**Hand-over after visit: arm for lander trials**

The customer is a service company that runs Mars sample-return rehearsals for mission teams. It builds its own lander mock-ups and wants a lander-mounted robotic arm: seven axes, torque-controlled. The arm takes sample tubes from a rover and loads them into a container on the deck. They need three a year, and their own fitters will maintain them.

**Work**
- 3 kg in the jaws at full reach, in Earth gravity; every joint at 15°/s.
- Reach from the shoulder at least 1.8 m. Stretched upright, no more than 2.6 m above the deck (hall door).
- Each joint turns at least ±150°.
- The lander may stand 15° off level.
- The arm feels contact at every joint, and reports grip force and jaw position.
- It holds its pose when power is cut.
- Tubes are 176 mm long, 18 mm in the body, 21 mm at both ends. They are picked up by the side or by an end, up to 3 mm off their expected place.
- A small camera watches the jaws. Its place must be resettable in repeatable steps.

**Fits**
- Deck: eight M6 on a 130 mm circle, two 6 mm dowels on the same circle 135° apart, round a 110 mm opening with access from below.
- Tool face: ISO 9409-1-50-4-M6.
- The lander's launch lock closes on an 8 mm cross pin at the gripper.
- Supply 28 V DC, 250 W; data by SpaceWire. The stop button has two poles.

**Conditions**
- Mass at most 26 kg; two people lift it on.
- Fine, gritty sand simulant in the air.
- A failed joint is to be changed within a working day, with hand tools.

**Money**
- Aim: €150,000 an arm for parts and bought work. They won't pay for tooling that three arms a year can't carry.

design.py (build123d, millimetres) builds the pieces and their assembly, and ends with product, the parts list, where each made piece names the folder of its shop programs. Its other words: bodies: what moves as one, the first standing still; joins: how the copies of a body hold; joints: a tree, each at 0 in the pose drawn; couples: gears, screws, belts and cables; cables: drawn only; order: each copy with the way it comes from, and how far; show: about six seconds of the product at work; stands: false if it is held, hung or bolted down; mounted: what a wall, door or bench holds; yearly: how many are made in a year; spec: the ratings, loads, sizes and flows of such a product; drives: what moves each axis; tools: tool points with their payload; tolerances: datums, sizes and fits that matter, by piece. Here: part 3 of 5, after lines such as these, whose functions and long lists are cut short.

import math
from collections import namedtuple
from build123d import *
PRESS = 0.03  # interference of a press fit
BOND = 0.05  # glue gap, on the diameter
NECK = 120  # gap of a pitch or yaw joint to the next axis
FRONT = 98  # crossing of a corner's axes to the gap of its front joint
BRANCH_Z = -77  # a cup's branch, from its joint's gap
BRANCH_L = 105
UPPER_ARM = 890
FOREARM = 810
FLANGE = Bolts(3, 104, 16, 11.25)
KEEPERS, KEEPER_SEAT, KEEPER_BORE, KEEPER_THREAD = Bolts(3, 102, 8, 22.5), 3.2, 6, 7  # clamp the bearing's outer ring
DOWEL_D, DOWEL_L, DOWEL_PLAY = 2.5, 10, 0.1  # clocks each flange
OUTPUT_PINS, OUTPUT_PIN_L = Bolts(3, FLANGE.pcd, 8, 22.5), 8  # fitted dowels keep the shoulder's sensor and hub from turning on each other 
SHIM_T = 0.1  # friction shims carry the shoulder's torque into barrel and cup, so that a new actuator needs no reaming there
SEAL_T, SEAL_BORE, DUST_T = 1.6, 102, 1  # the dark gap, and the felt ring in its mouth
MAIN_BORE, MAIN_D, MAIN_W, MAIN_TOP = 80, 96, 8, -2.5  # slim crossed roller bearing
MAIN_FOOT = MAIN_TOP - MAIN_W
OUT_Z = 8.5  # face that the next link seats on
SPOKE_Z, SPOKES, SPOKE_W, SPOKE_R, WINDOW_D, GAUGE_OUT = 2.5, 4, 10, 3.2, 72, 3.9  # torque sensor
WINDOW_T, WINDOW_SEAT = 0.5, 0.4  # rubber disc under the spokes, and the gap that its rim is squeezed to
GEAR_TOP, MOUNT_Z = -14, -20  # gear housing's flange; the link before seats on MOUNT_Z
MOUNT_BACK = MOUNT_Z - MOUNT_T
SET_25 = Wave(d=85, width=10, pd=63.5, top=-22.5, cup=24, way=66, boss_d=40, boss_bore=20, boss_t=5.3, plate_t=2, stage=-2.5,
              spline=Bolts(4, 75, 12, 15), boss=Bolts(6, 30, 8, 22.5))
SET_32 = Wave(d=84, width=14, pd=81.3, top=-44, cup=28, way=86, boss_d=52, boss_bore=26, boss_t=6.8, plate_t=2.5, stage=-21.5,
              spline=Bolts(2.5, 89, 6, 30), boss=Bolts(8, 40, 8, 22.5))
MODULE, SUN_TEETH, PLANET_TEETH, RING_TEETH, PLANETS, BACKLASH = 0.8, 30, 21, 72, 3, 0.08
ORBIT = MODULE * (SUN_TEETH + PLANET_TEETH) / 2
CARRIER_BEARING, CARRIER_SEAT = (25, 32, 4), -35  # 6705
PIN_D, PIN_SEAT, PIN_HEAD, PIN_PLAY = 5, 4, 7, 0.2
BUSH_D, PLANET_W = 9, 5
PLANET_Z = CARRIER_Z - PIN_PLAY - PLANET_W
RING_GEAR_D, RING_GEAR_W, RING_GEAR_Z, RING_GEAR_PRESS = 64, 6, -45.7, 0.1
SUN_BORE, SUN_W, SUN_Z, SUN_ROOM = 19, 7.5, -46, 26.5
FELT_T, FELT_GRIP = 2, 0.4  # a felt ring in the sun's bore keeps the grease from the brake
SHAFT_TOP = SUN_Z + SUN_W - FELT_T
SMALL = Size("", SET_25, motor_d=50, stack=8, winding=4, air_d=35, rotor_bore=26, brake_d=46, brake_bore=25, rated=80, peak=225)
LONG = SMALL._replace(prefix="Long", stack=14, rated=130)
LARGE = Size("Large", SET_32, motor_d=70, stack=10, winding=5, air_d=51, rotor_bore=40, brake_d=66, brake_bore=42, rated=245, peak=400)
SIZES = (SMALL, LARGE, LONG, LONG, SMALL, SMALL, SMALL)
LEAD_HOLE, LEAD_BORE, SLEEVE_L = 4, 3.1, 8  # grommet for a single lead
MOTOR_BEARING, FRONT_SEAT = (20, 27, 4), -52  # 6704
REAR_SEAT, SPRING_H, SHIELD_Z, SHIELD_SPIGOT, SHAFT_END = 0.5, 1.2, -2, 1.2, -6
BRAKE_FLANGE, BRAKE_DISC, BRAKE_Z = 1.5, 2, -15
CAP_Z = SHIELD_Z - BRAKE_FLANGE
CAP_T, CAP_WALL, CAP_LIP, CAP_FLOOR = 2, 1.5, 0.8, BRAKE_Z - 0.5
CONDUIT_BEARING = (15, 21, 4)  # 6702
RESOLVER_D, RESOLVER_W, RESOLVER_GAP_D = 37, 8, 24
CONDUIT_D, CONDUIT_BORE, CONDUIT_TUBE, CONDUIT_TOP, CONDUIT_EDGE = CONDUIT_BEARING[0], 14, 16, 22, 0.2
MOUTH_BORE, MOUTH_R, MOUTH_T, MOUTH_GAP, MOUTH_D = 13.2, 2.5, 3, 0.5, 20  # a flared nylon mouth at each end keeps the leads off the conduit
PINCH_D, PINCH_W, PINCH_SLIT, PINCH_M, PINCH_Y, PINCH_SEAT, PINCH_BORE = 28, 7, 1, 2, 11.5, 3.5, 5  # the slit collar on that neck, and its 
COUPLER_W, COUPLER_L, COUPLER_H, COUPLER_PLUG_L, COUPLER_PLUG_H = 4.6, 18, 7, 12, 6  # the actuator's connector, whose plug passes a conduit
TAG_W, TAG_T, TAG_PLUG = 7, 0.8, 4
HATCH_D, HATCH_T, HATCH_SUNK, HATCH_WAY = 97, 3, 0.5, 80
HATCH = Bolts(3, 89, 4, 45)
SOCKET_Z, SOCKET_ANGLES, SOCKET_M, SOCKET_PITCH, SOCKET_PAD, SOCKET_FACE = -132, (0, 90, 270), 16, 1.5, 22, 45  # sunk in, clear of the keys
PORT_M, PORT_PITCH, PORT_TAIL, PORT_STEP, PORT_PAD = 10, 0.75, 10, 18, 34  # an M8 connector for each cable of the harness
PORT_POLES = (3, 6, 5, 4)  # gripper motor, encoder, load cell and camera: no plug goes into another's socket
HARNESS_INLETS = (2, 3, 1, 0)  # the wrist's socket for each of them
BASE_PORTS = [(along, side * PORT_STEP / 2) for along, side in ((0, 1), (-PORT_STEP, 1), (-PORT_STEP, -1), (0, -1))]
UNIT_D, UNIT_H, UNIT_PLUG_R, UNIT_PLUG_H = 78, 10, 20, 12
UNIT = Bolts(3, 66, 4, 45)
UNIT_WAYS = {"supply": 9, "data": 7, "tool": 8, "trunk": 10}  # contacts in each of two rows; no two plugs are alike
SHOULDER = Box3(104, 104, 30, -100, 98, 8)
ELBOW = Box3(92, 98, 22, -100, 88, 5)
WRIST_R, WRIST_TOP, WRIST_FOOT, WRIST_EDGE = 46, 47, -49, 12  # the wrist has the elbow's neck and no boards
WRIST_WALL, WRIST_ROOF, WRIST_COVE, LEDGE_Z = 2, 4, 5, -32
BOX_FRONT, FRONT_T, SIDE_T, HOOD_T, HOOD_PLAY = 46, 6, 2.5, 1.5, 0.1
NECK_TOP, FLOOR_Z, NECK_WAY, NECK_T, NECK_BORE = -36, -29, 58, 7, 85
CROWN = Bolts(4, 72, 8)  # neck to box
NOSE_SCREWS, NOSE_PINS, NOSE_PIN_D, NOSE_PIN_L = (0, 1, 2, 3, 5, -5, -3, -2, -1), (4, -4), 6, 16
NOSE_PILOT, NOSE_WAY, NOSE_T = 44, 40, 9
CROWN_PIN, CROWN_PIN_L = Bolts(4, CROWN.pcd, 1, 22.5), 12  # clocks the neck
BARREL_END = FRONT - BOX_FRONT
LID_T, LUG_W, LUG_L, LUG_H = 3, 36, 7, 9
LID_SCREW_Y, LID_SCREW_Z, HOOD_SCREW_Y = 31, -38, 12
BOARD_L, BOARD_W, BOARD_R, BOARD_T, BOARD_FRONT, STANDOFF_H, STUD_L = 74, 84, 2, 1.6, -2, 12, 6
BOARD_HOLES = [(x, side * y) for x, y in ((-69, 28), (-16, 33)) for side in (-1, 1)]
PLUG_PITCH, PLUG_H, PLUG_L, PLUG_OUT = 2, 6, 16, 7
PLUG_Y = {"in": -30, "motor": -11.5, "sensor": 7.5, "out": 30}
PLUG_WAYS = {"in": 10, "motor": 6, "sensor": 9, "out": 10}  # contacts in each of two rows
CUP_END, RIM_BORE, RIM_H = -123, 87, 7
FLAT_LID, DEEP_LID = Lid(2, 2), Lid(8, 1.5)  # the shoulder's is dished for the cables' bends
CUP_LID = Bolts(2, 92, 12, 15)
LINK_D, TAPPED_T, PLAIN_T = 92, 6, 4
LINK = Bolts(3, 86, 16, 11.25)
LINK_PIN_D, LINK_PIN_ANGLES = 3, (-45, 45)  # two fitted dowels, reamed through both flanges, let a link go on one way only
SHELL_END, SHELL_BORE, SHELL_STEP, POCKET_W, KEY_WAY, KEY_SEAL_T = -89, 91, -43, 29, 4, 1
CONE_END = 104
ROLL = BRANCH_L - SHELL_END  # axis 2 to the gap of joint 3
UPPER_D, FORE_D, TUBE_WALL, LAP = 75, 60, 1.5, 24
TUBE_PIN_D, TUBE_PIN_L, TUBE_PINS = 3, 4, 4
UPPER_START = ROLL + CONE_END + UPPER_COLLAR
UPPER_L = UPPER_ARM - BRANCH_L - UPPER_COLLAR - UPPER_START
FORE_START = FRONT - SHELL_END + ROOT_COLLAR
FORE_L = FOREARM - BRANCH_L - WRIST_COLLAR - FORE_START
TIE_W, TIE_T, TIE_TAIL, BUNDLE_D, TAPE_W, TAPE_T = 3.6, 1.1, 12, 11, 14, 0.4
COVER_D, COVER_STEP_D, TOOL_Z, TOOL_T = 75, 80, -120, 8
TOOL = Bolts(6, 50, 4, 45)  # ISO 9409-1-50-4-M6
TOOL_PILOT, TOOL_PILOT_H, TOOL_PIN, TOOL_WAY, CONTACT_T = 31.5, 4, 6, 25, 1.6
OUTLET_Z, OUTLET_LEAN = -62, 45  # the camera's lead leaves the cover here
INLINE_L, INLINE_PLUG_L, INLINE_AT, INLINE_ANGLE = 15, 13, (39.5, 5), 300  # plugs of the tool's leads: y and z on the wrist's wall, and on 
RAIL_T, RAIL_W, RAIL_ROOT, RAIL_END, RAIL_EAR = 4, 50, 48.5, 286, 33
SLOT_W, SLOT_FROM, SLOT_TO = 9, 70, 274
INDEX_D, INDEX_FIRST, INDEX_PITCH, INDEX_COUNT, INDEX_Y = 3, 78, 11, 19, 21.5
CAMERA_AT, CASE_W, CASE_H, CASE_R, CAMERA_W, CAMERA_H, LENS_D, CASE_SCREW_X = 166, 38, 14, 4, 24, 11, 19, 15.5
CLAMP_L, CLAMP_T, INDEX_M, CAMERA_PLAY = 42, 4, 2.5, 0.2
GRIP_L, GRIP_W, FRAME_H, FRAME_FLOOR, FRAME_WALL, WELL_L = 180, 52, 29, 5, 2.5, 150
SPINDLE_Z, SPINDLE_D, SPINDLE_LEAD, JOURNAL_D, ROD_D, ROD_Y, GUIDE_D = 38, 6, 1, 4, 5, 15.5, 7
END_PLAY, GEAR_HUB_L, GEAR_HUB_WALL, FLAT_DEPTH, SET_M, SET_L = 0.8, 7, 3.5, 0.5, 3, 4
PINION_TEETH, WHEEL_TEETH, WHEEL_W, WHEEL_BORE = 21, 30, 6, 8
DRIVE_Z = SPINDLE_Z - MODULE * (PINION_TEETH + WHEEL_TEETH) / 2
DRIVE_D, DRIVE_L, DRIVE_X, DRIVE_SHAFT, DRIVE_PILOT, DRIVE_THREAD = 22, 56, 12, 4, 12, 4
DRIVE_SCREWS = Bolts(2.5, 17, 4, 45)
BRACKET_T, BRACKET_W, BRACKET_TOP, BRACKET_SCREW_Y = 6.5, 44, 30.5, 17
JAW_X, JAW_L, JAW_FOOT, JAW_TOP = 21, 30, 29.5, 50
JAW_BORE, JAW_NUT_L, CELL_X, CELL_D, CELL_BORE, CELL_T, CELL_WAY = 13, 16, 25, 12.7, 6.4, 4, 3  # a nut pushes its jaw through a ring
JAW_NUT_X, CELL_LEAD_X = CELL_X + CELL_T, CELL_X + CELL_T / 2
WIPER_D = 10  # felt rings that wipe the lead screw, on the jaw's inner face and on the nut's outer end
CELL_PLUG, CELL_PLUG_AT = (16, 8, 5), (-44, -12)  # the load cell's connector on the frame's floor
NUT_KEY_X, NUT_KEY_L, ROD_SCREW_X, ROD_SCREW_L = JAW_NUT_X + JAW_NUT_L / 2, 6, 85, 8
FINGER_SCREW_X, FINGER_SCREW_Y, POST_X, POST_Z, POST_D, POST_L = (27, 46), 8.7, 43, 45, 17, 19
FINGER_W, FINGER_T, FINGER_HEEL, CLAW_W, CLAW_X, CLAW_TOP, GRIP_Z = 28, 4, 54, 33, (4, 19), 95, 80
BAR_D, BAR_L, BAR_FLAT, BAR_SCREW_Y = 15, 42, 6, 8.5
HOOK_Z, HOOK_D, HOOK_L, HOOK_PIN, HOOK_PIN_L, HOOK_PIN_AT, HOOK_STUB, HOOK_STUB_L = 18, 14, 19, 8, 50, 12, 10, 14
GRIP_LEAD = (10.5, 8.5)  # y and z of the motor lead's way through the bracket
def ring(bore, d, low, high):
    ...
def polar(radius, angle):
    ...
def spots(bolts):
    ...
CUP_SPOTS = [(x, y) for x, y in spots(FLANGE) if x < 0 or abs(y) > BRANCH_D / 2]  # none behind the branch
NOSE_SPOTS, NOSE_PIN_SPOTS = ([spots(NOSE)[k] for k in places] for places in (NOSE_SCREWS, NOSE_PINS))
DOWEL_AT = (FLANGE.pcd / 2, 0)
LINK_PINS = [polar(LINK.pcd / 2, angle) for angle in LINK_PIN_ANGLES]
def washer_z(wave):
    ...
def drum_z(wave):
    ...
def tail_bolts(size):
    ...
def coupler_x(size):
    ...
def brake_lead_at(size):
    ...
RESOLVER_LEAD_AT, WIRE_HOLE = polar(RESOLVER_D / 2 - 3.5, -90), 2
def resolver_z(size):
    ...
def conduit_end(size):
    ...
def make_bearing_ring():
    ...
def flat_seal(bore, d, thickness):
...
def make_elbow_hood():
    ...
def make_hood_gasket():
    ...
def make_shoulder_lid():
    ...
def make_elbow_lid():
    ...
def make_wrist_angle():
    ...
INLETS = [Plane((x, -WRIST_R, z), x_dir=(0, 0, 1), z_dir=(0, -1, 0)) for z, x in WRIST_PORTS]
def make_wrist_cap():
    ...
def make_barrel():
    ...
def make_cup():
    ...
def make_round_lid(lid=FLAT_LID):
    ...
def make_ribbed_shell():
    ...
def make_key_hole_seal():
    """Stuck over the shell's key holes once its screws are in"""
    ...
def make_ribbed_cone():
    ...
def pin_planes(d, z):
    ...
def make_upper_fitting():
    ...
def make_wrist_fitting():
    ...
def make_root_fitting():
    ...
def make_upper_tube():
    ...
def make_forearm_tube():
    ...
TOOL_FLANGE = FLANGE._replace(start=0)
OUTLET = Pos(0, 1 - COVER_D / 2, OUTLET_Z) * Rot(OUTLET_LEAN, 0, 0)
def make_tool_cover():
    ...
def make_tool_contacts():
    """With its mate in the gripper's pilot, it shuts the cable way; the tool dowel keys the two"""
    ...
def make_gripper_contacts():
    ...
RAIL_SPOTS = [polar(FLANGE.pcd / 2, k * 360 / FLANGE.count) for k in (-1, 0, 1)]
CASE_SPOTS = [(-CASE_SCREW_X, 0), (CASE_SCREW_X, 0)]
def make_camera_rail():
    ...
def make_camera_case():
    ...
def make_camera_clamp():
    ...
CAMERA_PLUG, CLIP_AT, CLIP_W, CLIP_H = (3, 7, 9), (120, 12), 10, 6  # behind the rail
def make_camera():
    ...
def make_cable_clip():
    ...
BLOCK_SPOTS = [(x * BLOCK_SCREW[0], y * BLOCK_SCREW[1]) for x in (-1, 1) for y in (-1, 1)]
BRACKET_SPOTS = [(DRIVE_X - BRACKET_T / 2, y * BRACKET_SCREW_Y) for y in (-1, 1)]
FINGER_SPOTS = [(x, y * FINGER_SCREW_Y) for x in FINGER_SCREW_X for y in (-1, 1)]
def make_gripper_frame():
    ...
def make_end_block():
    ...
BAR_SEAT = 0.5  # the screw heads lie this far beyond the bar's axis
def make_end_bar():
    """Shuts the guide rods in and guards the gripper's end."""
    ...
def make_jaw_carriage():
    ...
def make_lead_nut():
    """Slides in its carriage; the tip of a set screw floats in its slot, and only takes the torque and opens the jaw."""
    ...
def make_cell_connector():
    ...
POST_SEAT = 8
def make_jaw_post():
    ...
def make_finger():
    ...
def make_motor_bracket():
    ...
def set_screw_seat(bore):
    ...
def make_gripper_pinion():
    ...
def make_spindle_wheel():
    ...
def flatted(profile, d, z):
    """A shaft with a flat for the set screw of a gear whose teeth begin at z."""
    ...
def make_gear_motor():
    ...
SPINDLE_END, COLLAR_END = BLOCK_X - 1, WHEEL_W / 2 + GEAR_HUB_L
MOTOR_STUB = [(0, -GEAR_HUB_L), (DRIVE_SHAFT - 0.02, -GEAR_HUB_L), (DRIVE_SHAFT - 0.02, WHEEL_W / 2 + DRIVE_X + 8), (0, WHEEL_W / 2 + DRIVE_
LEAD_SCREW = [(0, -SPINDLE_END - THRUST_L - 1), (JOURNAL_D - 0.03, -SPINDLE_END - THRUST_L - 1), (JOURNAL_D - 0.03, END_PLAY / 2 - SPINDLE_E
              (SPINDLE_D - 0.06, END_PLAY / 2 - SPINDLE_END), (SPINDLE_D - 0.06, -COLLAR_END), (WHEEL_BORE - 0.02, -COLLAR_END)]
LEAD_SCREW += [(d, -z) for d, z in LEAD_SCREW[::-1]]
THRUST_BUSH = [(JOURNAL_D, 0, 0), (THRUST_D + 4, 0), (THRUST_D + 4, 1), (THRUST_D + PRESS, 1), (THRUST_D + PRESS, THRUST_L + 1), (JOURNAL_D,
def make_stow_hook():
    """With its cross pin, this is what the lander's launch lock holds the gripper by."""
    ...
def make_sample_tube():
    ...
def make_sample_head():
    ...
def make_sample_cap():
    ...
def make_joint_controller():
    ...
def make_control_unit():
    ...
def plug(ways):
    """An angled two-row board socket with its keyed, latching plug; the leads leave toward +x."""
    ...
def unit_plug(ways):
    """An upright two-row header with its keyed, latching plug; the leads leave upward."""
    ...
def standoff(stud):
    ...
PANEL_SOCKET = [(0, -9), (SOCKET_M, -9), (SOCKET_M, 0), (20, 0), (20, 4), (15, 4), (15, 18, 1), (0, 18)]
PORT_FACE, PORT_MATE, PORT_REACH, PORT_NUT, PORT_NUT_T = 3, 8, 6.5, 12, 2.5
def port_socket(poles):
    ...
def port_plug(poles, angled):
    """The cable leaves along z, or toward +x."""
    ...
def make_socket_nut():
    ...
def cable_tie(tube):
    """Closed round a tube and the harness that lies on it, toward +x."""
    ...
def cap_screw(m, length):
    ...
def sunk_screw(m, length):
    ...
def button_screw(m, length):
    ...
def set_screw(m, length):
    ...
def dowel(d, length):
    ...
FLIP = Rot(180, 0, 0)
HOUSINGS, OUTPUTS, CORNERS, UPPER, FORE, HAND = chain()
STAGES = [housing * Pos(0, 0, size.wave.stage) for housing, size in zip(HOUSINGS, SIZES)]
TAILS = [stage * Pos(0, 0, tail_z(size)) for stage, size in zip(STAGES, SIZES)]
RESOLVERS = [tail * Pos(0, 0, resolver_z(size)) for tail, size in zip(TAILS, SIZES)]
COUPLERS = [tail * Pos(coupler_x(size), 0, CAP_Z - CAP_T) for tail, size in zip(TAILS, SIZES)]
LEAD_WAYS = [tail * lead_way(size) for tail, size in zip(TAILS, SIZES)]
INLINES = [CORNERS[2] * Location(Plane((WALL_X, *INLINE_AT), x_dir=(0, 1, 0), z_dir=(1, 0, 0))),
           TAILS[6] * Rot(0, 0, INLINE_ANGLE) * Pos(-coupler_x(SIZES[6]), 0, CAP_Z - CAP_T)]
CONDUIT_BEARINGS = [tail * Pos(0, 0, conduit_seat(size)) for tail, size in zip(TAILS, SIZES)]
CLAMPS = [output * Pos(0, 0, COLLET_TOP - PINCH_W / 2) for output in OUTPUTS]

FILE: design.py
PINCH_SCREWS = [clamp * Location(PINCH_PLANE) for clamp in CLAMPS]
REAR_SEATS = [tail * Pos(0, 0, REAR_SEAT) for tail in TAILS]
MOTOR_BEARINGS = [seat for stage, rear in zip(STAGES, REAR_SEATS) for seat in (stage * Pos(0, 0, FRONT_SEAT), rear)]
REVERSED = (1, 4, 6)  # these actuators carry their motors on the outer link
CUP_JOINTS, NECK_JOINTS, SHELL_JOINTS = (1, 3, 5), (0, 3, 5), (2, 4)
BOXES = (SHOULDER, ELBOW)
CUPS = [HOUSINGS[k] for k in CUP_JOINTS]
BARRELS = [OUTPUTS[k] for k in REVERSED]
RAIL = HAND * Pos(0, 0, MOUNT_BACK) * FLIP * Rot(0, 0, 90)
CAMERA = RAIL * Pos(CAMERA_AT, 0, RAIL_T)
GRIPPER = HAND * Pos(0, 0, TOOL_Z) * FLIP
SIDES = [GRIPPER, GRIPPER * Rot(0, 0, 180)]
SAMPLE = GRIPPER * Pos(0, 0, GRIP_Z) * Rot(90, 0, 0)
ALONG_X = Rot(0, 90, 0)
SPINDLE = GRIPPER * Pos(0, 0, SPINDLE_Z) * ALONG_X
DRIVE = GRIPPER * Pos(DRIVE_X, 0, DRIVE_Z) * ALONG_X
WHEEL = SPINDLE * Rot(0, 0, 180 / WHEEL_TEETH) * Pos(0, 0, -WHEEL_W / 2)
PINION = DRIVE * Rot(0, 0, 180) * Pos(0, 0, -DRIVE_X - WHEEL_W / 2)
SET_SCREWS = [WHEEL * Location(set_screw_seat(WHEEL_BORE)), PINION * Location(set_screw_seat(DRIVE_SHAFT))]
BARS = [side * Pos(GRIP_L / 2 + BAR_FLAT, 0, SPINDLE_Z) * Rot(90, 0, 0) for side in SIDES]
POSTS = [side * Pos(POST_X, way * GRIP_W / 2, POST_Z) * Rot(-90 * way, 0, 0) for side in SIDES for way in (-1, 1)]
PLANET_PLACES = [stage * Rot(0, 0, k * 360 / PLANETS) * Pos(ORBIT, 0, 0) for stage in STAGES for k in range(PLANETS)]
FITTINGS = [UPPER * Pos(0, 0, ROLL + CONE_END), UPPER * Pos(0, 0, UPPER_ARM - BRANCH_L) * Rot(0, 180, 0), FORE * Pos(0, 0, FOREARM - BRANCH_L) * FLIP]
LINK_FACES = [HOUSINGS[k] * Pos(0, 0, SHELL_END) for k in SHELL_JOINTS] + FITTINGS  # z points from the tapped flange to the plain one
TUBES = [(UPPER * Pos(0, 0, UPPER_START), UPPER_D, UPPER_L), (FORE * Pos(0, 0, FORE_START), FORE_D, FORE_L)]
STACKS = ((0, 0), (0, 1), (0, 2), (1, 0), (1, 1), (1, 2), (1, 3))  # corner and level of each joint's controller
BOARDS = [CORNERS[corner] * Pos(0, 0, FLOOR_Z + STANDOFF_H + level * (STANDOFF_H + BOARD_T)) for corner, level in STACKS]
TOP_BOARDS = [BOARDS[k] for k in (2, 6)]
UNIT_BOARD = HOUSINGS[0] * Pos(0, 0, HATCH_Z + UNIT_H)
UNIT_PLUGS = [UNIT_BOARD * Rot(0, 0, angle) * Pos(UNIT_PLUG_R, 0, BOARD_T) for angle in SOCKET_ANGLES] + [UNIT_BOARD * Pos(0, 0, BOARD_T)]
SOCKETS = [HOUSINGS[0] * Location(socket_plane(angle)) for angle in SOCKET_ANGLES]
PORTS = [SOCKETS[2] * Pos(*at, 0) for at in BASE_PORTS] + [CORNERS[2] * Location(inlet) for inlet in INLETS]
PORT_PAIRS = {poles: (PORTS[strand], PORTS[4 + inlet]) for strand, (poles, inlet) in enumerate(zip(PORT_POLES, HARNESS_INLETS))}  # at the base and at the wrist
HOOK = GRIPPER * Pos(GRIP_L / 2, 0, HOOK_Z) * ALONG_X
CELLS = [side * Pos(CELL_X, 0, SPINDLE_Z) * ALONG_X for side in SIDES]
CELL_CONNECTOR = GRIPPER * Pos(*CELL_PLUG_AT, FRAME_FLOOR)
TIE_SPOTS = ((0, 28, 80), (0, 380, 70), (1, 27, 320), (1, 430, 232))  # tube, distance along it, angle of the harness
TIES = [TUBES[tube][0] * Pos(0, 0, z) * Rot(0, 0, angle) for tube, z, angle in TIE_SPOTS]


def free_run(body, frame, *points):
    return [(body, (frame * Pos(*xyz)).position, None) for xyz in points]


def tied_run(k):
    tube = TIE_SPOTS[k][0]
    return [(("upper arm", "forearm")[tube], (TIES[k] * Pos((TUBES[tube][1] + BUNDLE_D) / 2, 0, 0)).position, TIES[k].z_axis.direction)]


def headed(stops):
    """Gives each free stop of a run the heading between its neighbours."""
    return [(body, place, heading if heading is not None else ((stops[i + 1][1] - place).normalized() + (place - stops[i - 1][1]).normalized()).normalized())
            for i, (body, place, heading) in enumerate(stops)]


# The harness from the base's plugs to the wrist's
HARNESS_WAY = headed([
    ("base", (SOCKETS[2] * Pos(-PORT_STEP / 2, 0, 90)).position, SOCKETS[2].z_axis.direction),
    *free_run("base", HOUSINGS[0], (-8, -215, -160), (-6, -296, -173), (48, -342, -173), (98, -290, -168), (94, -195, -125), (114, -95, -70)),
    *free_run("upper arm", HOUSINGS[0], (177, -15, -27)), *free_run("upper arm", TUBES[0][0], (-55, 44, -139), (-11, 62, -69), (8, 54, -10)),
    *tied_run(0), *free_run("upper arm", TUBES[0][0], (13, 46, 215)), *tied_run(1),
    *free_run("upper arm", TUBES[0][0], (41, 24, 429), (107, -92, 508)),
    *free_run("elbow corner", CORNERS[1], (-172, -18, -32), (-76, -76, -3), (-22, -66, 24), (77, -85, 16)),
    *free_run("forearm", TUBES[1][0], (-23, -84, -72), (15, -57, -15)), *tied_run(2), *free_run("forearm", TUBES[1][0], (28, -31, 132), (10, -37, 244), (-10, -37, 346)),
    *tied_run(3), *free_run("forearm", TUBES[1][0], (-48, -22, 484)),
    *free_run("wrist corner", CORNERS[2], (-62, -28, -120), (-60, 6, -60), (-61, 18, 20), (-35, 14, 66), (-4, -20, 88)),
    ("wrist corner", (CORNERS[2] * Pos(16, -52, 74)).position, (CORNERS[2] * Pos(2, -5, -9)).position.sub(CORNERS[2].position).normalized())])
TAPED = (7, 12, 17, 24)  # stops at which tape binds the bundle
TAPES = [Location(Plane(HARNESS_WAY[i][1], z_dir=HARNESS_WAY[i][2])) for i in TAPED]


def heads(frames, points, z, under=False):
    """Places of screws whose heads bear at z, from above or from under it."""
    return [frame * Pos(x, y, z) * (FLIP if under else Rot()) for frame in frames for x, y in points]


def pair(x, y):
    return [(x, -y), (x, y)]


def of(frames, *sizes):
    """The frames of the joints that have drives of these sizes."""
    return [frame for frame, size in zip(frames, SIZES) if size in sizes]


HAND_SPOTS = [(x, y) for x, y in spots(TOOL_FLANGE) if y > 0 or abs(x) > RAIL_W / 2]

if __name__ == "__main__":
    bearing_ring, seal, hub, ring_nut, gear_housing = make_bearing_ring(), make_seal(), make_output_hub(), make_ring_nut(), make_gear_housing()
    sensor, gauges, boss_washer, carrier_plate, carrier = make_torque_sensor(), make_gauges(), make_boss_washer(), make_carrier_plate(), make_carrier()
    planet_pin, planet, sun, ring_gear, retaining_ring = make_planet_pin(), make_planet(), make_sun(), make_ring_gear(), make_retaining_ring()
    spline, flexspline, generator, key, circlip = make_circular_spline(), make_flexspline(), make_wave_generator(), make_key(), make_circlip()
    wave_spring, end_shield, brake_body, brake_disc, resolver_cap = make_wave_spring(), make_end_shield(), make_brake_body(), make_brake_disc(), make_resolver_cap()
    motor_housing, stator, rotor, motor_shaft, conduit = ({size: make(size) for size in (SMALL, LONG, LARGE)}
                                                          for make in (make_motor_housing, make_stator, make_rotor, make_motor_shaft, make_conduit))
    main_inner, main_outer = bearing_rings(MAIN_BORE, MAIN_D, MAIN_W, MAIN_FOOT)
    carrier_inner, carrier_outer = bearing_rings(*CARRIER_BEARING, CARRIER_SEAT)
    motor_inner, motor_outer = bearing_rings(*MOTOR_BEARING, 0)
    conduit_inner, conduit_outer = bearing_rings(*CONDUIT_BEARING, 0)
    window_seal, shaft_seal, key_hole_seal, hood_gasket = make_window_seal(), make_shaft_seal(), make_key_hole_seal(), make_hood_gasket()
    conduit_clamp, conduit_bush, cable_guide, stator_sleeve = make_conduit_clamp(), make_conduit_bush(), make_cable_guide(), make_stator_sleeve()
    coupler, inline, port_nut = connector(COUPLER_L, COUPLER_PLUG_L), connector(INLINE_L, INLINE_PLUG_L), make_socket_nut()

    port_sockets, tape = {poles: port_socket(poles) for poles in PORT_POLES}, turned(ring(BUNDLE_D, BUNDLE_D + 2 * TAPE_T, -TAPE_W / 2, TAPE_W / 2))
    planet_bush = turned(ring(PIN_D, BUSH_D, 0, PLANET_W))
    resolver_stator = turned(ring(RESOLVER_GAP_D + 0.6, RESOLVER_D, 0, RESOLVER_W))
    resolver_rotor = turned(ring(CONDUIT_D + BOND, RESOLVER_GAP_D, 0, RESOLVER_W))
    elbow_neck, barrel, cup, round_lid, shell, upper_fitting = make_elbow_neck(), make_barrel(), make_cup(), make_round_lid(), make_ribbed_shell(), make_upper_fitting()
    controller, board_standoff, unit_standoff, panel_socket = make_joint_controller(), standoff(STUD_L), standoff(0), turned(PANEL_SOCKET)
    plugs = {name: plug(ways) for name, ways in PLUG_WAYS.items()}
    end_block, end_bar, carriage, post, finger = make_end_block(), make_end_bar(), make_jaw_carriage(), make_jaw_post(), make_finger()
    guide_rod, guide_bush, thrust_bush = dowel(ROD_D, GRIP_L), turned(ring(ROD_D + 0.04, GUIDE_D + PRESS, 0, JAW_L - 5)), turned(THRUST_BUSH)
    lead_nut, thrust_ring = make_lead_nut(), turned(ring(CELL_BORE, CELL_D, 0, CELL_T))
    rod_wiper, screw_wiper = flat_seal(ROD_D - FELT_GRIP, GUIDE_D, FELT_T), flat_seal(SPINDLE_D - FELT_GRIP, WIPER_D, FELT_T)
    upper_tie, fore_tie, shoulder_vent, elbow_vent = cable_tie(UPPER_D), cable_tie(FORE_D), vent(SHOULDER), vent(ELBOW)
    flange_dowel, friction_shim, tube_pin = dowel(DOWEL_D, DOWEL_L), make_friction_shim(), dowel(TUBE_PIN_D, TUBE_PIN_L)
    neck_dowel, barrel_dowel = dowel(CROWN_PIN.m, CROWN_PIN_L), dowel(NOSE_PIN_D, NOSE_PIN_L)
    shoulder_dowel, link_dowel, m2x10 = dowel(OUTPUT_PINS.m, OUTPUT_PIN_L), dowel(LINK_PIN_D, TAPPED_T + PLAIN_T), cap_screw(PINCH_M, 10)
    lead_sleeve = turned(ring(LEAD_BORE, LEAD_HOLE - BOND, 0, SLEEVE_L))
    m2_5x12, m3x6, m3x8, m3x10, m3x12 = cap_screw(2.5, 12), cap_screw(3, 6), cap_screw(3, 8), cap_screw(3, 10), cap_screw(3, 12)
    m2_5x8, m3x14, m3x30, m4x14, m4x20 = cap_screw(2.5, 8), cap_screw(3, 14), cap_screw(3, 30), cap_screw(4, 14), cap_screw(4, 20)
    m4x35, m6x12, m6x14, m8x20 = cap_screw(4, 35), cap_screw(6, 12), cap_screw(6, 14), cap_screw(8, 20)
    sunk_m2x6, sunk_m2x12, sunk_m3x8 = sunk_screw(2, 6), sunk_screw(2, 12), sunk_screw(3, 8)
    button_m2_5x6, button_m2_5x8, button_m2_5x10 = button_screw(2.5, 6), button_screw(2.5, 8), button_screw(2.5, 10)

    assembly = Compound(children=[
        HOUSINGS[0] * make_base(),  # Base-1
        HOUSINGS[0] * make_base_hatch(),  # Base hatch-1
        UNIT_BOARD * make_control_unit(),  # Control unit-1
        UNIT_PLUGS[0] * unit_plug(UNIT_WAYS["supply"]),  # Control unit supply plug-1
        UNIT_PLUGS[1] * unit_plug(UNIT_WAYS["data"]),  # Control unit data plug-1
        UNIT_PLUGS[2] * unit_plug(UNIT_WAYS["tool"]),  # Control unit tool plug-1
        UNIT_PLUGS[3] * unit_plug(UNIT_WAYS["trunk"]),  # Control unit trunk plug-1
        *[at * unit_standoff for at in heads(HOUSINGS[:1], spots(UNIT), HATCH_Z)],  # Control unit spacer
        SOCKETS[0] * panel_socket,  # Supply socket-1
        SOCKETS[1] * panel_socket,  # Data socket-1
        *[at * port_sockets[3] for at in PORT_PAIRS[3]],  # Three-pole harness socket
        *[at * port_sockets[4] for at in PORT_PAIRS[4]],  # Four-pole harness socket
        *[at * port_sockets[5] for at in PORT_PAIRS[5]],  # Five-pole harness socket
        *[at * port_sockets[6] for at in PORT_PAIRS[6]],  # Six-pole harness socket
        PORT_PAIRS[3][0] * port_plug(3, angled=False),  # Straight three-pole harness plug-1
        PORT_PAIRS[4][0] * port_plug(4, angled=False),  # Straight four-pole harness plug-1
        PORT_PAIRS[5][0] * port_plug(5, angled=False),  # Straight five-pole harness plug-1
        PORT_PAIRS[6][0] * port_plug(6, angled=False),  # Straight six-pole harness plug-1
        *[at * sunk_m3x8 for at in heads(HOUSINGS[:1], spots(HATCH) + spots(UNIT), HATCH_Z - HATCH_T, True)],  # Hatch screw

        *[at * bearing_ring for at in HOUSINGS],  # Bearing ring
        *[at * Pos(0, 0, -DUST_T) * seal for at in OUTPUTS],  # Felt seal
        *[at * main_outer for at in HOUSINGS],  # Crossed roller bearing outer ring
        *[at * main_inner for at in OUTPUTS],  # Crossed roller bearing inner ring
        *[at * ring_nut for at in OUTPUTS],  # Ring nut
        *[at * m3x8 for at in heads(HOUSINGS, spots(KEEPERS), MOUNT_Z + KEEPER_SEAT, True)],  # Keeper screw
        *[at * key for at in STAGES],  # Parallel key
        *[at * circlip for at in STAGES],  # Circlip
        *[at * retaining_ring for at in STAGES],  # Retaining ring
        *[at * carrier_outer for at in STAGES],  # Carrier bearing outer ring
        *[at * carrier_inner for at in STAGES],  # Carrier bearing inner ring
        *[at * carrier for at in STAGES],  # Planet carrier
        *[at * planet_pin for at in PLANET_PLACES],  # Planet pin
        *[at * Pos(0, 0, PLANET_Z) * planet for at in PLANET_PLACES],  # Planet gear
        *[at * Pos(0, 0, PLANET_Z) * planet_bush for at in PLANET_PLACES],  # Planet bush
        *[at * Pos(0, 0, RING_GEAR_Z) * ring_gear for at in STAGES],  # Ring gear
        *[at * Pos(0, 0, SUN_Z) * sun for at in STAGES],  # Sun gear
        *[at * Pos(0, 0, SHAFT_TOP) * shaft_seal for at in STAGES],  # Shaft seal
        *[at * motor_outer for at in MOTOR_BEARINGS],  # Motor bearing outer ring
        *[at * motor_inner for at in MOTOR_BEARINGS],  # Motor bearing inner ring
        *[at * Pos(0, 0, -SPRING_H) * wave_spring for at in REAR_SEATS],  # Wave spring
        *[at * m2_5x12 for tail, size in zip(TAILS, SIZES) for at in heads([tail], spots(tail_bolts(size)), CAP_Z - CAP_T, True)],  # Brake screw
        *[at * coupler for at in COUPLERS],  # Actuator connector
        *[at * stator_sleeve for at in LEAD_WAYS],  # Stator lead sleeve
        *[at * conduit_outer for at in CONDUIT_BEARINGS],  # Conduit bearing outer ring
        *[at * conduit_inner for at in CONDUIT_BEARINGS],  # Conduit bearing inner ring
        *[at * conduit_clamp for at in CLAMPS],  # Conduit clamp
        *[at * m2x10 for at in PINCH_SCREWS],  # Conduit clamp screw
        *[at * Pos(0, 0, CONDUIT_TOP) * conduit_bush for at in OUTPUTS],  # Conduit bush
        *[at * cable_guide for at in RESOLVERS],  # Cable guide
        *[at * resolver_stator for at in RESOLVERS],  # Resolver stator
        *[at * resolver_rotor for at in RESOLVERS],  # Resolver rotor
        *[at * flange_dowel for at in heads(HOUSINGS, [DOWEL_AT], GEAR_TOP - DOWEL_L)],  # Housing dowel
        *[at * flange_dowel for at in heads(OUTPUTS, [DOWEL_AT], OUT_BACK - DOWEL_L - 0.5)],  # Output dowel
        *[at * m3x12 for at in heads(OUTPUTS, spots(FLANGE), OUT_BACK)],  # Output screw
        *[at * m3x10 for k in range(6) for at in heads([HOUSINGS[k]], CUP_SPOTS if k in CUP_JOINTS else spots(FLANGE), MOUNT_BACK, True)],  # Mount screw
        *[at * m3x10 for at in heads([HAND], HAND_SPOTS, MOUNT_BACK, True)],  # Mount screw

        *[at * gear_housing for at in of(HOUSINGS, SMALL, LONG)],  # Gear housing
        *[at * hub for at in of(OUTPUTS, SMALL, LONG)],  # Output hub
        *[at * sensor for at in of(OUTPUTS, SMALL, LONG)],  # Torque sensor
        *[at * gauges for at in of(OUTPUTS, SMALL, LONG)],  # Strain gauges
        *[at * Pos(0, 0, SPOKE_Z - WINDOW_T) * window_seal for at in of(OUTPUTS, SMALL, LONG)],  # Window seal
        *[at * flexspline for at in of(OUTPUTS, SMALL, LONG)],  # Flexspline
        *[at * Pos(0, 0, washer_z(SET_25)) * boss_washer for at in of(OUTPUTS, SMALL, LONG)],  # Boss washer
        *[at * m6x14 for at in heads(of(OUTPUTS, SMALL, LONG), spots(SET_25.boss), washer_z(SET_25), True)],  # Flexspline screw
        *[at * spline for at in of(HOUSINGS, SMALL, LONG)],  # Circular spline
        *[at * generator for at in of(STAGES, SMALL, LONG)],  # Wave generator
        *[at * carrier_plate for at in of(STAGES, SMALL, LONG)],  # Carrier plate
        *[at * m4x20 for at in heads(of(STAGES, SMALL, LONG), spots(SET_25.spline), drum_z(SET_25), True)],  # Spline screw
        *[at * end_shield for at in of(TAILS, SMALL, LONG)],  # End shield
        *[at * brake_body for at in of(TAILS, SMALL, LONG)],  # Brake body
        *[at * brake_disc for at in of(TAILS, SMALL, LONG)],  # Brake disc
        *[at * resolver_cap for at in of(TAILS, SMALL, LONG)],  # Resolver cap

        *[at * motor_housing[SMALL] for at in of(STAGES, SMALL)],  # Motor housing
        *[at * stator[SMALL] for at in of(STAGES, SMALL)],  # Motor stator
        *[at * rotor[SMALL] for at in of(STAGES, SMALL)],  # Motor rotor
        *[at * motor_shaft[SMALL] for at in of(STAGES, SMALL)],  # Motor shaft
        *[at * conduit[SMALL] for at in of(OUTPUTS, SMALL)],  # Cable conduit
        *[at * motor_housing[LONG] for at in of(STAGES, LONG)],  # Long motor housing
        *[at * stator[LONG] for at in of(STAGES, LONG)],  # Long motor stator
        *[at * rotor[LONG] for at in of(STAGES, LONG)],  # Long motor rotor
        *[at * motor_shaft[LONG] for at in of(STAGES, LONG)],  # Long motor shaft
        *[at * conduit[LONG] for at in of(OUTPUTS, LONG)],  # Long cable conduit

        OUTPUTS[1] * make_output_hub(SET_32),  # Large output hub-1
        OUTPUTS[1] * make_torque_sensor(SET_32),  # Large torque sensor-1
        OUTPUTS[1] * make_gauges(SET_32),  # Large strain gauges-1
        OUTPUTS[1] * Pos(0, 0, SPOKE_Z - WINDOW_T) * make_window_seal(SET_32),  # Large window seal-1
        OUTPUTS[1] * make_flexspline(SET_32),  # Large flexspline-1
        OUTPUTS[1] * Pos(0, 0, washer_z(SET_32)) * make_boss_washer(SET_32),  # Large boss washer-1
        *[at * m8x20 for at in heads(of(OUTPUTS, LARGE), spots(SET_32.boss), washer_z(SET_32), True)],  # Large flexspline screw
        HOUSINGS[1] * make_large_circular_spline(),  # Large circular spline-1
        STAGES[1] * make_wave_generator(SET_32),  # Large wave generator-1
        STAGES[1] * make_carrier_plate(SET_32),  # Large carrier plate-1
        *[at * friction_shim for at in (HOUSINGS[1] * Pos(0, 0, MOUNT_Z), OUTPUTS[1] * Pos(0, 0, OUT_Z - SHIM_T))],  # Friction shim
        *[at * m2_5x8 for at in heads(of(STAGES, LARGE), spots(SET_32.spline), drum_z(SET_32), True)],  # Large spline screw
        STAGES[1] * motor_housing[LARGE],  # Large motor housing-1
        STAGES[1] * stator[LARGE],  # Large motor stator-1
        STAGES[1] * rotor[LARGE],  # Large motor rotor-1
        STAGES[1] * motor_shaft[LARGE],  # Large motor shaft-1
        TAILS[1] * make_end_shield(LARGE),  # Large end shield-1
        TAILS[1] * make_brake_body(LARGE),  # Large brake body-1
        TAILS[1] * make_brake_disc(LARGE),  # Large brake disc-1
        TAILS[1] * make_resolver_cap(LARGE),  # Large resolver cap-1
        OUTPUTS[1] * conduit[LARGE],  # Large cable conduit-1

        OUTPUTS[0] * make_shoulder_neck(),  # Shoulder neck-1
        CORNERS[0] * make_shoulder_tray(),  # Shoulder tray-1
        CORNERS[0] * make_shoulder_hood(),  # Shoulder hood-1
        CORNERS[0] * make_shoulder_lid(),  # Shoulder lid-1
        *[CORNERS[0] * Pos(WALL_X, y, z) * ALONG_X * shoulder_vent for y, z in vent_spots(SHOULDER)],  # Shoulder vent
        *[OUTPUTS[k] * elbow_neck for k in NECK_JOINTS[1:]],  # Elbow neck
        CORNERS[1] * make_elbow_tray(),  # Elbow tray-1
        CORNERS[1] * make_elbow_hood(),  # Elbow hood-1
        CORNERS[1] * make_elbow_lid(),  # Elbow lid-1
        *[CORNERS[1] * Pos(WALL_X, y, z) * ALONG_X * elbow_vent for y, z in vent_spots(ELBOW)],  # Elbow vent
        CORNERS[2] * make_wrist_angle(),  # Wrist angle-1
        CORNERS[2] * make_wrist_cap(),  # Wrist cap-1
        *[at * button_m2_5x8 for at in heads(CORNERS[2:], pair(HOOD_SCREW_X, HOOD_SCREW_Y), WRIST_TOP)],  # Wrist cap screw
        *[at * Pos(0, 0, -WRIST_WALL - PORT_NUT_T) * port_nut for at in PORTS[4:]],  # Harness socket nut
        PORT_PAIRS[3][1] * port_plug(3, angled=True),  # Angled three-pole harness plug-1
        PORT_PAIRS[4][1] * port_plug(4, angled=True),  # Angled four-pole harness plug-1
        PORT_PAIRS[5][1] * port_plug(5, angled=True),  # Angled five-pole harness plug-1
        PORT_PAIRS[6][1] * port_plug(6, angled=True),  # Angled six-pole harness plug-1
        *[at * inline for at in INLINES],  # Tool lead connector
        *[at * shoulder_dowel for at in heads(BARRELS[:1], spots(OUTPUT_PINS), (OUT_Z - SHIM_T - OUTPUT_PIN_L) / 2)],  # Shoulder dowel
        *[at * barrel for at in BARRELS],  # Ribbed barrel
        *[at * m4x14 for at in heads(CORNERS, spots(CROWN), FLOOR_Z)],  # Neck screw
        *[at * neck_dowel for at in heads(CORNERS, spots(CROWN_PIN), NECK_TOP - CROWN_PIN_L / 2)],  # Neck dowel
        *[at * m6x14 for at in heads(BARRELS, NOSE_SPOTS, BARREL_END + FRONT_T)],  # Barrel screw
        *[at * barrel_dowel for at in heads(BARRELS, NOSE_PIN_SPOTS, BARREL_END + FRONT_T - NOSE_PIN_L)],  # Barrel dowel
        *[at * hood_gasket for c, box in zip(CORNERS, BOXES) for at in heads([c], pair(0, (box.wide - HOOD_T) / 2), 0)],  # Hood gasket
        *[at * m3x8 for c, box in zip(CORNERS, BOXES) for at in heads([c * Rot(0, -90, 0)], pair(LID_SCREW_Z, LID_SCREW_Y), -box.rear)],  # Rear lid screw
        *[at * button_m2_5x6 for c, box in zip(CORNERS, BOXES) for x in (HOOD_SCREW_X, box.rear + LID_T + LUG_L / 2) for at in heads([c], pair(x, HOOD_SCREW_Y), box.high / 2)],  # Hood screw
        *[at * controller for at in BOARDS],  # Joint controller
        *[at * board_standoff for at in heads(BOARDS, BOARD_HOLES, -STANDOFF_H)],  # Board standoff
        *[at * m3x6 for at in heads(TOP_BOARDS, BOARD_HOLES, BOARD_T) + heads([UNIT_BOARD], spots(UNIT), BOARD_T)],  # Board screw
        *[at * Pos(BOARD_FRONT, PLUG_Y[way], BOARD_T) * plugs["in"] for at in BOARDS for way in ("in", "out")],  # Bus plug
        *[at * Pos(BOARD_FRONT, PLUG_Y["motor"], BOARD_T) * plugs["motor"] for at in BOARDS],  # Motor plug
        *[at * Pos(BOARD_FRONT, PLUG_Y["sensor"], BOARD_T) * plugs["sensor"] for at in BOARDS],  # Sensor plug

        *[at * cup for at in CUPS],  # Branch cup
        CUPS[0] * make_round_lid(DEEP_LID),  # Deep lid-1
        *[at * sunk_m2x12 for at in heads(CUPS[:1], spots(CUP_LID), CUP_END - DEEP_LID.high, True)],  # Deep lid screw
        *[at * round_lid for at in CUPS[1:]],  # Round lid
        *[at * sunk_m2x6 for at in heads(CUPS[1:], spots(CUP_LID), CUP_END - FLAT_LID.high, True)],  # Round lid screw
        *[HOUSINGS[k] * shell for k in SHELL_JOINTS],  # Ribbed shell
        *[HOUSINGS[k] * Pos(0, 0, SHELL_STEP) * key_hole_seal for k in SHELL_JOINTS],  # Key hole seal
        OUTPUTS[2] * make_ribbed_cone(),  # Ribbed cone-1
        *[at * upper_fitting for at in FITTINGS[:2]],  # Upper tube fitting
        FORE * Pos(0, 0, FRONT - SHELL_END) * make_root_fitting(),  # Forearm root fitting-1
        FITTINGS[2] * make_wrist_fitting(),  # Wrist fitting-1
        TUBES[0][0] * make_upper_tube(),  # Upper arm tube-1
        TUBES[1][0] * make_forearm_tube(),  # Forearm tube-1
        *[at * Location(seat) * Pos(0, 0, -TUBE_PIN_L) * tube_pin for at, d, length in TUBES for z in (LAP / 2, length - LAP / 2) for seat in pin_planes(d, z)],  # Tube pin
        *[at * m3x10 for at in heads(LINK_FACES, spots(LINK), PLAIN_T)],  # Link screw
        *[at * link_dowel for at in heads(LINK_FACES, LINK_PINS, -TAPPED_T)],  # Link dowel
        *[at * upper_tie for at in TIES[:2]],  # Upper arm cable tie
        *[at * fore_tie for at in TIES[2:]],  # Forearm cable tie
        *[at * tape for at in TAPES],  # Harness tape

        HAND * make_tool_cover(),  # Tool flange-1
        HAND * Pos(TOOL.pcd / 2, 0, TOOL_Z - 4) * dowel(TOOL_PIN, 10),  # Tool dowel-1
        HAND * make_tool_contacts(),  # Tool contact block-1
        GRIPPER * make_gripper_contacts(),  # Gripper contact block-1
        HAND * OUTLET * Pos(0, 0, -SLEEVE_L / 2) * lead_sleeve,  # Lead sleeve-1
        RAIL * make_camera_rail(),  # Camera rail-1
        RAIL * Pos(*CLIP_AT, 0) * make_cable_clip(),  # Cable clip-1
        *[at * m3x14 for at in heads([RAIL], RAIL_SPOTS, RAIL_T)],  # Rail screw
        CAMERA * make_camera_case(),  # Camera case-1
        CAMERA * Pos(0, 0, CAMERA_PLAY) * make_camera(),  # Camera-1
        CAMERA * Pos(0, 0, -RAIL_T - CLAMP_T) * make_camera_clamp(),  # Camera clamp-1
        *[at * m3x12 for at in heads([CAMERA], CASE_SPOTS, -RAIL_T - CLAMP_T, True)],  # Camera screw
        CAMERA * Pos(0, -INDEX_Y, 0) * cap_screw(INDEX_M, 8),  # Index screw-1

        GRIPPER * make_gripper_frame(),  # Gripper frame-1
        *[at * m6x12 for at in heads([GRIPPER], spots(TOOL), FRAME_FLOOR)],  # Tool screw
        *[at * end_block for at in SIDES],  # End block
        *[at * m4x35 for at in heads([GRIPPER], BLOCK_SPOTS, 0, True)],  # End block screw
        *[at * end_bar for at in BARS],  # End bar
        *[at * m3x12 for at in heads([bar * ALONG_X for bar in BARS], [(-BAR_SCREW_Y, 0), (BAR_SCREW_Y, 0)], BAR_SEAT)],  # End bar screw
        *[SPINDLE * Pos(0, y, -GRIP_L / 2) * guide_rod for y in (-ROD_Y, ROD_Y)],  # Guide rod
        *[at * set_screw(SET_M, ROD_SCREW_L) for at in heads(SIDES, pair(ROD_SCREW_X, ROD_Y), SPINDLE_Z + ROD_D / 2 + ROD_SCREW_L)],  # Rod set screw
        *[at * Pos(SPINDLE_END, 0, SPINDLE_Z) * ALONG_X * thrust_bush for at in SIDES],  # Spindle bush
        WHEEL * Pos(0, 0, WHEEL_W / 2) * flatted(LEAD_SCREW, WHEEL_BORE, -WHEEL_W / 2),  # Lead screw-1
        WHEEL * make_spindle_wheel(),  # Spindle gear-1
        GRIPPER * make_motor_bracket(),  # Motor bracket-1
        *[at * m3x30 for at in heads([GRIPPER], BRACKET_SPOTS, BRACKET_TOP)],  # Bracket screw
        GRIPPER * Pos(DRIVE_X - (BRACKET_T + SLEEVE_L) / 2, *GRIP_LEAD) * ALONG_X * lead_sleeve,  # Lead sleeve-2
        DRIVE * make_gear_motor(),  # Gripper motor-1
        PINION * flatted(MOTOR_STUB, DRIVE_SHAFT, 0),  # Gripper motor shaft-1
        PINION * make_gripper_pinion(),  # Gripper pinion-1
        *[at * set_screw(SET_M, SET_L) for at in SET_SCREWS],  # Gear set screw
        *[at * button_m2_5x10 for at in heads([DRIVE], spots(DRIVE_SCREWS), -BRACKET_T, True)],  # Gripper motor screw
        HOOK * make_stow_hook(),  # Stow hook-1
        HOOK * Pos(0, -HOOK_D / 2, HOOK_PIN_AT) * Rot(-90, 0, 0) * dowel(HOOK_PIN, HOOK_PIN_L),  # Stow hook pin-1
        *[at * carriage for at in SIDES],  # Jaw carriage
        *[at * Pos(0, 0, CELL_T) * lead_nut for at in CELLS],  # Lead screw nut
        *[at * set_screw(SET_M, NUT_KEY_L) for at in heads(SIDES, [(NUT_KEY_X, 0)], JAW_TOP - 1)],  # Nut key screw
        *[at * Pos(JAW_X + 2.5, y, SPINDLE_Z) * ALONG_X * guide_bush for at in SIDES for y in (-ROD_Y, ROD_Y)],  # Guide bush
        *[at * Pos(x, y, SPINDLE_Z) * ALONG_X * rod_wiper for at in SIDES for x in (JAW_X + 2.5 - FELT_T, JAW_X + JAW_L - 2.5) for y in (-ROD_Y, ROD_Y)],  # Rod wiper
        *[at * Pos(x, 0, SPINDLE_Z) * ALONG_X * screw_wiper for at in SIDES for x in (JAW_X - FELT_T, JAW_NUT_X + JAW_NUT_L)],  # Screw wiper
        *[at * post for at in POSTS],  # Stowage post
        *[at * m4x14 for at in heads(POSTS, [(0, 0)], POST_SEAT)],  # Post screw
        *[at * finger for at in SIDES],  # Gripper finger
        *[at * m3x10 for at in heads(SIDES, FINGER_SPOTS, JAW_TOP + FINGER_T)],  # Finger screw
        CELLS[0] * thrust_ring,  # Nut spacer-1
        CELLS[1] * thrust_ring,  # Grip force sensor-1
        CELL_CONNECTOR * make_cell_connector(),  # Load cell connector-1
        SAMPLE * make_sample_tube(),  # Sample tube-1
        SAMPLE * make_sample_head(),  # Sample tube head-1
        SAMPLE * make_sample_cap(),  # Sample tube cap-1
    ])


# ---- Cables

AXES = ("shoulder yaw", "shoulder pitch", "upper arm roll", "elbow", "forearm roll", "wrist pitch", "tool roll")
LINKS = ("base", "shoulder", "shoulder cup", "upper arm", "elbow corner", "forearm", "wrist corner", "hand")
HOUSING_LINK = [LINKS[k + (k in REVERSED)] for k in range(7)]
OUTPUT_LINK = [LINKS[k + (k not in REVERSED)] for k in range(7)]
CORNER_LINK = [OUTPUT_LINK[k] for k in NECK_JOINTS]

# Inside the arm the leads are laced bundles of PTFE wire without a jacket: six cores of AWG 24 (0.95 each), nine of AWG 26 (0.8) or two screened pairs make 3 mm,
# and six of AWG 30 (0.55) in a braid make 2 mm. The fullest conduit holds six and seven of them, 47 % of its mouths.
PIGTAIL, POWER, SIGNAL, WIRE, HARNESS, BEND = 4.5, 3, 2, 1.2, 4.4, 3.1  # five diameters, and the bend radius in diameters

LANES = {POWER: [polar(4.7, angle) for angle in (30, 330, 90, 270, 150, 210)],  # places side by side in a conduit
         SIGNAL: [polar(radius, angle) for radius in (5.2, 2.1) for angle in (180, 120, 240, 60, 300, 0)]}
# size, colour, place in the controller's plug, and in the actuator's
LEADS = {"motor": (POWER, "orange plastic", PLUG_Y["motor"] - 1.5, -1), "brake": (SIGNAL, "red plastic", PLUG_Y["motor"] + 5, 4.5),
         "hall": (SIGNAL, "yellow plastic", PLUG_Y["sensor"] - 7, 2), "resolver": (SIGNAL, "blue plastic", PLUG_Y["sensor"] + 7, -4),
         "torque": (SIGNAL, "green plastic", PLUG_Y["sensor"], None)}
TRUNKS = (("grey plastic", 6), ("grey plastic", 2), ("violet plastic", -2), ("violet plastic", -6))  # rails, returns, bus in and bus out, and their places in a plug
MOTOR_WAYS = ((0,), (1,), (1,), (3,), (4,), (4,), (6, 5, 4))  # the conduits between each joint and its controller
TORQUE_WAYS = ((), (), (2, 1), (), (), (5, 4), (5, 4))
PLUG_X, JUMPER_X = BOARD_FRONT + PLUG_OUT, 27


def spot(body, frame, *xyz):
    return body, (frame * Pos(*xyz)).position


def mark(body, place, heading):
    return [body, [round(v, 3) for v in place], [round(v, 5) for v in heading.normalized()]]


def cable(d, finish, corners):
    """Straight runs from corner to corner, with a bend at each."""
    through = [mark(*corners[0], corners[1][1] - corners[0][1])]
    for (_, before), (body, here), (_, after) in zip(corners, corners[1:], corners[2:]):
        into, out = (here - before).normalized(), (after - here).normalized()
        turn = into.get_angle(out)
        if turn < 4:
            through.append(mark(body, here, into + out))
            continue
        start, inward, steps = here - into * BEND * d * math.tan(math.radians(turn / 2)), (out - into * into.dot(out)).normalized(), math.ceil(turn / 25)
        for cos, sin in (polar(1, turn * step / steps) for step in range(steps + 1)):
            through.append(mark(body, start + (into * sin + inward * (1 - cos)) * BEND * d, into * cos + inward * sin))
    return {"d": d, "finish": finish, "through": through + [mark(*corners[-1], corners[-1][1] - corners[-2][1])]}


def behind(k, d, x, y):
    return spot(HOUSING_LINK[k], HOUSINGS[k], x, y, conduit_end(SIZES[k]) - BEND * d - 0.2)


def ahead(d):
    """Height of a lead that has made its bend out of a conduit's front mouth."""
    return CONDUIT_TOP + MOUTH_T - MOUTH_R + BEND * d


def through_conduit(k, d, lane):
    """From behind the motor to the output; the cable twists over this length."""
    return [behind(k, d, *lane), spot(OUTPUT_LINK[k], HOUSINGS[k], *lane, ahead(d))]


def plug_spot(k, x, y):
    return spot(CORNER_LINK[STACKS[k][0]], BOARDS[k], x, y, BOARD_T + PLUG_H / 2)


def to_plug(k, d, y, by_neck):
    c, level = STACKS[k]
    if by_neck:
        x = PLUG_X + BEND * d + 2
        return [spot(CORNER_LINK[c], CORNERS[c], x, y / 3, NECK_TOP - 9), plug_spot(k, x, y), plug_spot(k, PLUG_X, y)]
    z = FLOOR_Z + (level + 1) * (STANDOFF_H + BOARD_T) + PLUG_H / 2
    return [spot(CORNER_LINK[c], CORNERS[c], BOX_FRONT + 2, 0.35 * y, 0.35 * z), plug_spot(k, PLUG_X + 2 * d + 4, y), plug_spot(k, PLUG_X, y)]


def lead_start(k, name):
    """From a lead's plug on the actuator to its first bend."""
    d, *_, y = LEADS[name]
    size = SIZES[k]
    if name == "torque":
        return [spot(OUTPUT_LINK[k], OUTPUTS[k], gauge_r(size.wave), 0, z) for z in (OUT_Z + TAG_T + TAG_PLUG, ahead(d))]
    return [spot(HOUSING_LINK[k], COUPLERS[k], 0, y, -COUPLER_H - COUPLER_PLUG_H), behind(k, d, coupler_x(size), y)]


def actuator_wires():
    """From stator, brake and resolver to each actuator's connector. The stator's leads go a third of the way round the cap, and are plugged in last."""
    for size, body, tail, slot, coupler in zip(SIZES, HOUSING_LINK, TAILS, LEAD_WAYS, COUPLERS):
        radius, flange = -coupler_x(size), CAP_Z - CAP_T
        for name, y, low, level in (("motor", 0.7, -12.5, -2.1), ("hall", -1.9, -15.5, -5.2)):
            way_round = [spot(body, tail, *polar(radius + 1, angle), low + rise) for angle, rise in ((90, 0), (115, 0.5), (140, 3))]
            yield cable(*LEADS[name][:2], [spot(body, slot, 0, y, 2), spot(body, slot, 0, y, low), *way_round, spot(body, coupler, 0, COUPLER_L / 2, level)])
        for name, at, z, rise, angle, level in (("brake", brake_lead_at(size), BRAKE_Z, 6, -145, -5), ("resolver", RESOLVER_LEAD_AT, resolver_z(size), 7.5, -135, -2)):
            beside = polar(radius, angle)
            way_round = [spot(body, tail, *xyz) for xyz in ((*at, z), (*at, z - rise), (*beside, z - rise), (*beside, flange + level))]
            yield cable(WIRE, LEADS[name][1], [*way_round, spot(body, coupler, 0, -COUPLER_L / 2, level)])


def cup_crossing(d, y):
    """Between the rim of the shoulder's cup and its resolver cap, from the lid to the branch."""
    return [behind(1, d, 27, y), spot(HOUSING_LINK[1], CUPS[0], 54, y, -100)]


def joint_leads(lanes):
    for k in range(7):
        for name, (d, finish, plug_y, _) in LEADS.items():
            corners = lead_start(k, name)
            for way_k in (TORQUE_WAYS if name == "torque" else MOTOR_WAYS)[k]:
                u, v = next(lanes[way_k][d])
                run = through_conduit(way_k, d, (u, v))
                if way_k == 1 and k == 2:
                    corners += cup_crossing(d, 2 * v)[::-1]
                if way_k == 4 and k > 4:  # out of the wrist's cup and along the forearm
                    corners += [behind(5, d, 34, 3 * v), spot("forearm", HOUSINGS[4], 2 * u, 2 * v, FRONT + BRANCH_L - FOREARM - 10)]
                if way_k == 5 and k == 6:  # round the wrist corner
                    corners += [spot("wrist corner", HOUSINGS[6], NOSE_WAY / 4, 0, BARREL_END)] * (name == "torque") + [spot("wrist corner", HOUSINGS[5], u, v, NECK + u)]
                corners += run[::-1] if way_k in (2, 5) else run
            yield cable(d, finish, corners + to_plug(k, d, plug_y, k in NECK_JOINTS[:2]))


def service_loop(angle, radius, low, high):
    """One turn round the base's axis, so that the hatch can be lowered 80 mm and its plugs reached."""
    return [spot("base", HOUSINGS[0], *polar(radius, angle + turn), low + (high - low) * turn / 360) for turn in (72, 144, 216, 288)]


def trunk(lanes):
    """From the control unit to each controller in turn."""
    for finish, y in TRUNKS:
        first, second, third, fourth = (through_conduit(k, POWER, next(lanes[k][POWER])) for k in range(4))
        into, out, x = PLUG_Y["in"] + y, PLUG_Y["out"] + y, JUMPER_X - y / 2
        start = [spot("base", UNIT_PLUGS[-1], 0, y, UNIT_PLUG_H + rise) for rise in (0, 10)]
        runs = [[*start, *service_loop(12 * y, 26, -145, -111), *first, *to_plug(2, POWER, into, True)],
                [*to_plug(0, POWER, out, False)[::-1], *second[::-1], *cup_crossing(POWER, y), *third,
                 spot("upper arm", CUPS[1], BRANCH_L - 20, y, BRANCH_Z), behind(3, POWER, 34, y), *fourth, *to_plug(6, POWER, into, True)]]
        runs += [[plug_spot(k + 1, PLUG_X, out), plug_spot(k + 1, x, out), plug_spot(k, x, into), plug_spot(k, PLUG_X, into)] for k in (0, 1, 3, 4, 5)]
        yield from (cable(POWER, finish, run) for run in runs)


def pigtails():
    """From the base's sockets to the control unit."""
    ends = [(PIGTAIL, SOCKETS[k], -PANEL_SOCKET[0][1], k, 0) for k in range(2)] + [(SIGNAL, port, PORT_TAIL, 2, 4 * i - 6) for i, port in enumerate(PORTS[:4])]
    for d, socket, tail, k, y in ends:
        start = [spot("base", socket, 0, 0, -tail - run) for run in (0, BEND * d)]
        end = [spot("base", UNIT_PLUGS[k], 0, y, UNIT_PLUG_H + rise) for rise in (BEND * d + 4, 0)]
        yield cable(d, "grey plastic", [*start, *service_loop(SOCKET_ANGLES[k], 32, -124 + y, -134 + y), *end])


def tool_leads(lanes):
    """From the sockets in the wrist's cap through the last joint, to the tool's contacts and the camera.
    Cap and tool flange each hang on a loop of their own, long enough to draw them off and reach its plug."""
    wall, tail = INLINES
    to_camera = [spot("hand", HAND * OUTLET, 0, 0, -SLEEVE_L / 2),
                 *(spot("hand", RAIL, *xyz) for xyz in ((SLOT_FROM + 10, 0, -CLIP_H / 2), (CLIP_AT[0] - 15, CLIP_AT[1], -CLIP_H / 2), (CLIP_AT[0] + 12, CLIP_AT[1], -CLIP_H / 2),
                                                       (CAMERA_AT - CLAMP_L / 2, CLIP_AT[1], -16), (CAMERA_AT, 0, -16))), spot("hand", CAMERA, 0, 0, CAMERA_PLAY - CAMERA_PLUG[2])]
    plug_end, step, loop_r = -COUPLER_H - COUPLER_PLUG_H, SIGNAL + 0.2, COVER_D / 2 - 3.8
    for i, port in enumerate(PORTS[4:]):
        row, across, deep = (i - 1.5) * step, (i % 2 - 0.5) * step, -2 - i // 2 * 3
        ceiling = [spot("wrist corner", CORNERS[2], *polar(radius, angle), z + row)
                   for radius, angle, z in ((36, 120, 14), (36, 165, 26), (36, 210, 32), (36, 255, 33), (32, 305, 33), (22, 10, 33))]
        yield cable(SIGNAL, "white plastic", [spot("wrist corner", wall, 0, row, plug_end), spot("wrist corner", wall, 0, row, plug_end - 22), *ceiling,
                                              *(spot("wrist corner", port, 0, 0, -PORT_TAIL - depth) for depth in (20, 0))])
        u, v = next(lanes[6][SIGNAL])
        from_wall = [spot("wrist corner", wall, across, INLINE_L / 2 + rise, deep - out) for rise, out in ((0, 0), (8, 0), (20, 11))]
        beside = polar(28.6 + across, INLINE_ANGLE + 50 + 3.5 * deep)
        yield cable(SIGNAL, "white plastic", [*from_wall, spot("wrist corner", HOUSINGS[6], u, v, FRONT - WALL_X + 14), *through_conduit(6, SIGNAL, (u, v))[::-1],
                                              behind(6, SIGNAL, *beside), spot("hand", TAILS[6], *beside, CAP_Z - CAP_T + deep), spot("hand", tail, across, INLINE_L / 2, deep)])
        level, camera = -6.5 - i * step, i == HARNESS_INLETS[3]
        last = -30 if camera else 30 * i + 30
        loop = [spot("hand", TAILS[6], *polar(loop_r, angle), CAP_Z - CAP_T + plug_end + level) for angle in range(INLINE_ANGLE - 30, last - 1, -30)]
        if camera:
            end = [spot("hand", HAND, *polar(loop_r, angle), OUTLET_Z - drop) for angle, drop in ((-68, 36), (-90, 26))] + to_camera
        else:
            landing = BEND * SIGNAL + 0.2
            end = [spot("hand", HOUSINGS[6], *polar(radius, last - 35), TOOL_Z + TOOL_T + rise) for radius, rise in ((loop_r, landing), (9, landing), (9, 0))]
        yield cable(SIGNAL, "white plastic", [spot("hand", tail, 0, row, plug_end), spot("hand", tail, 0, row, plug_end + level), *loop, *end])
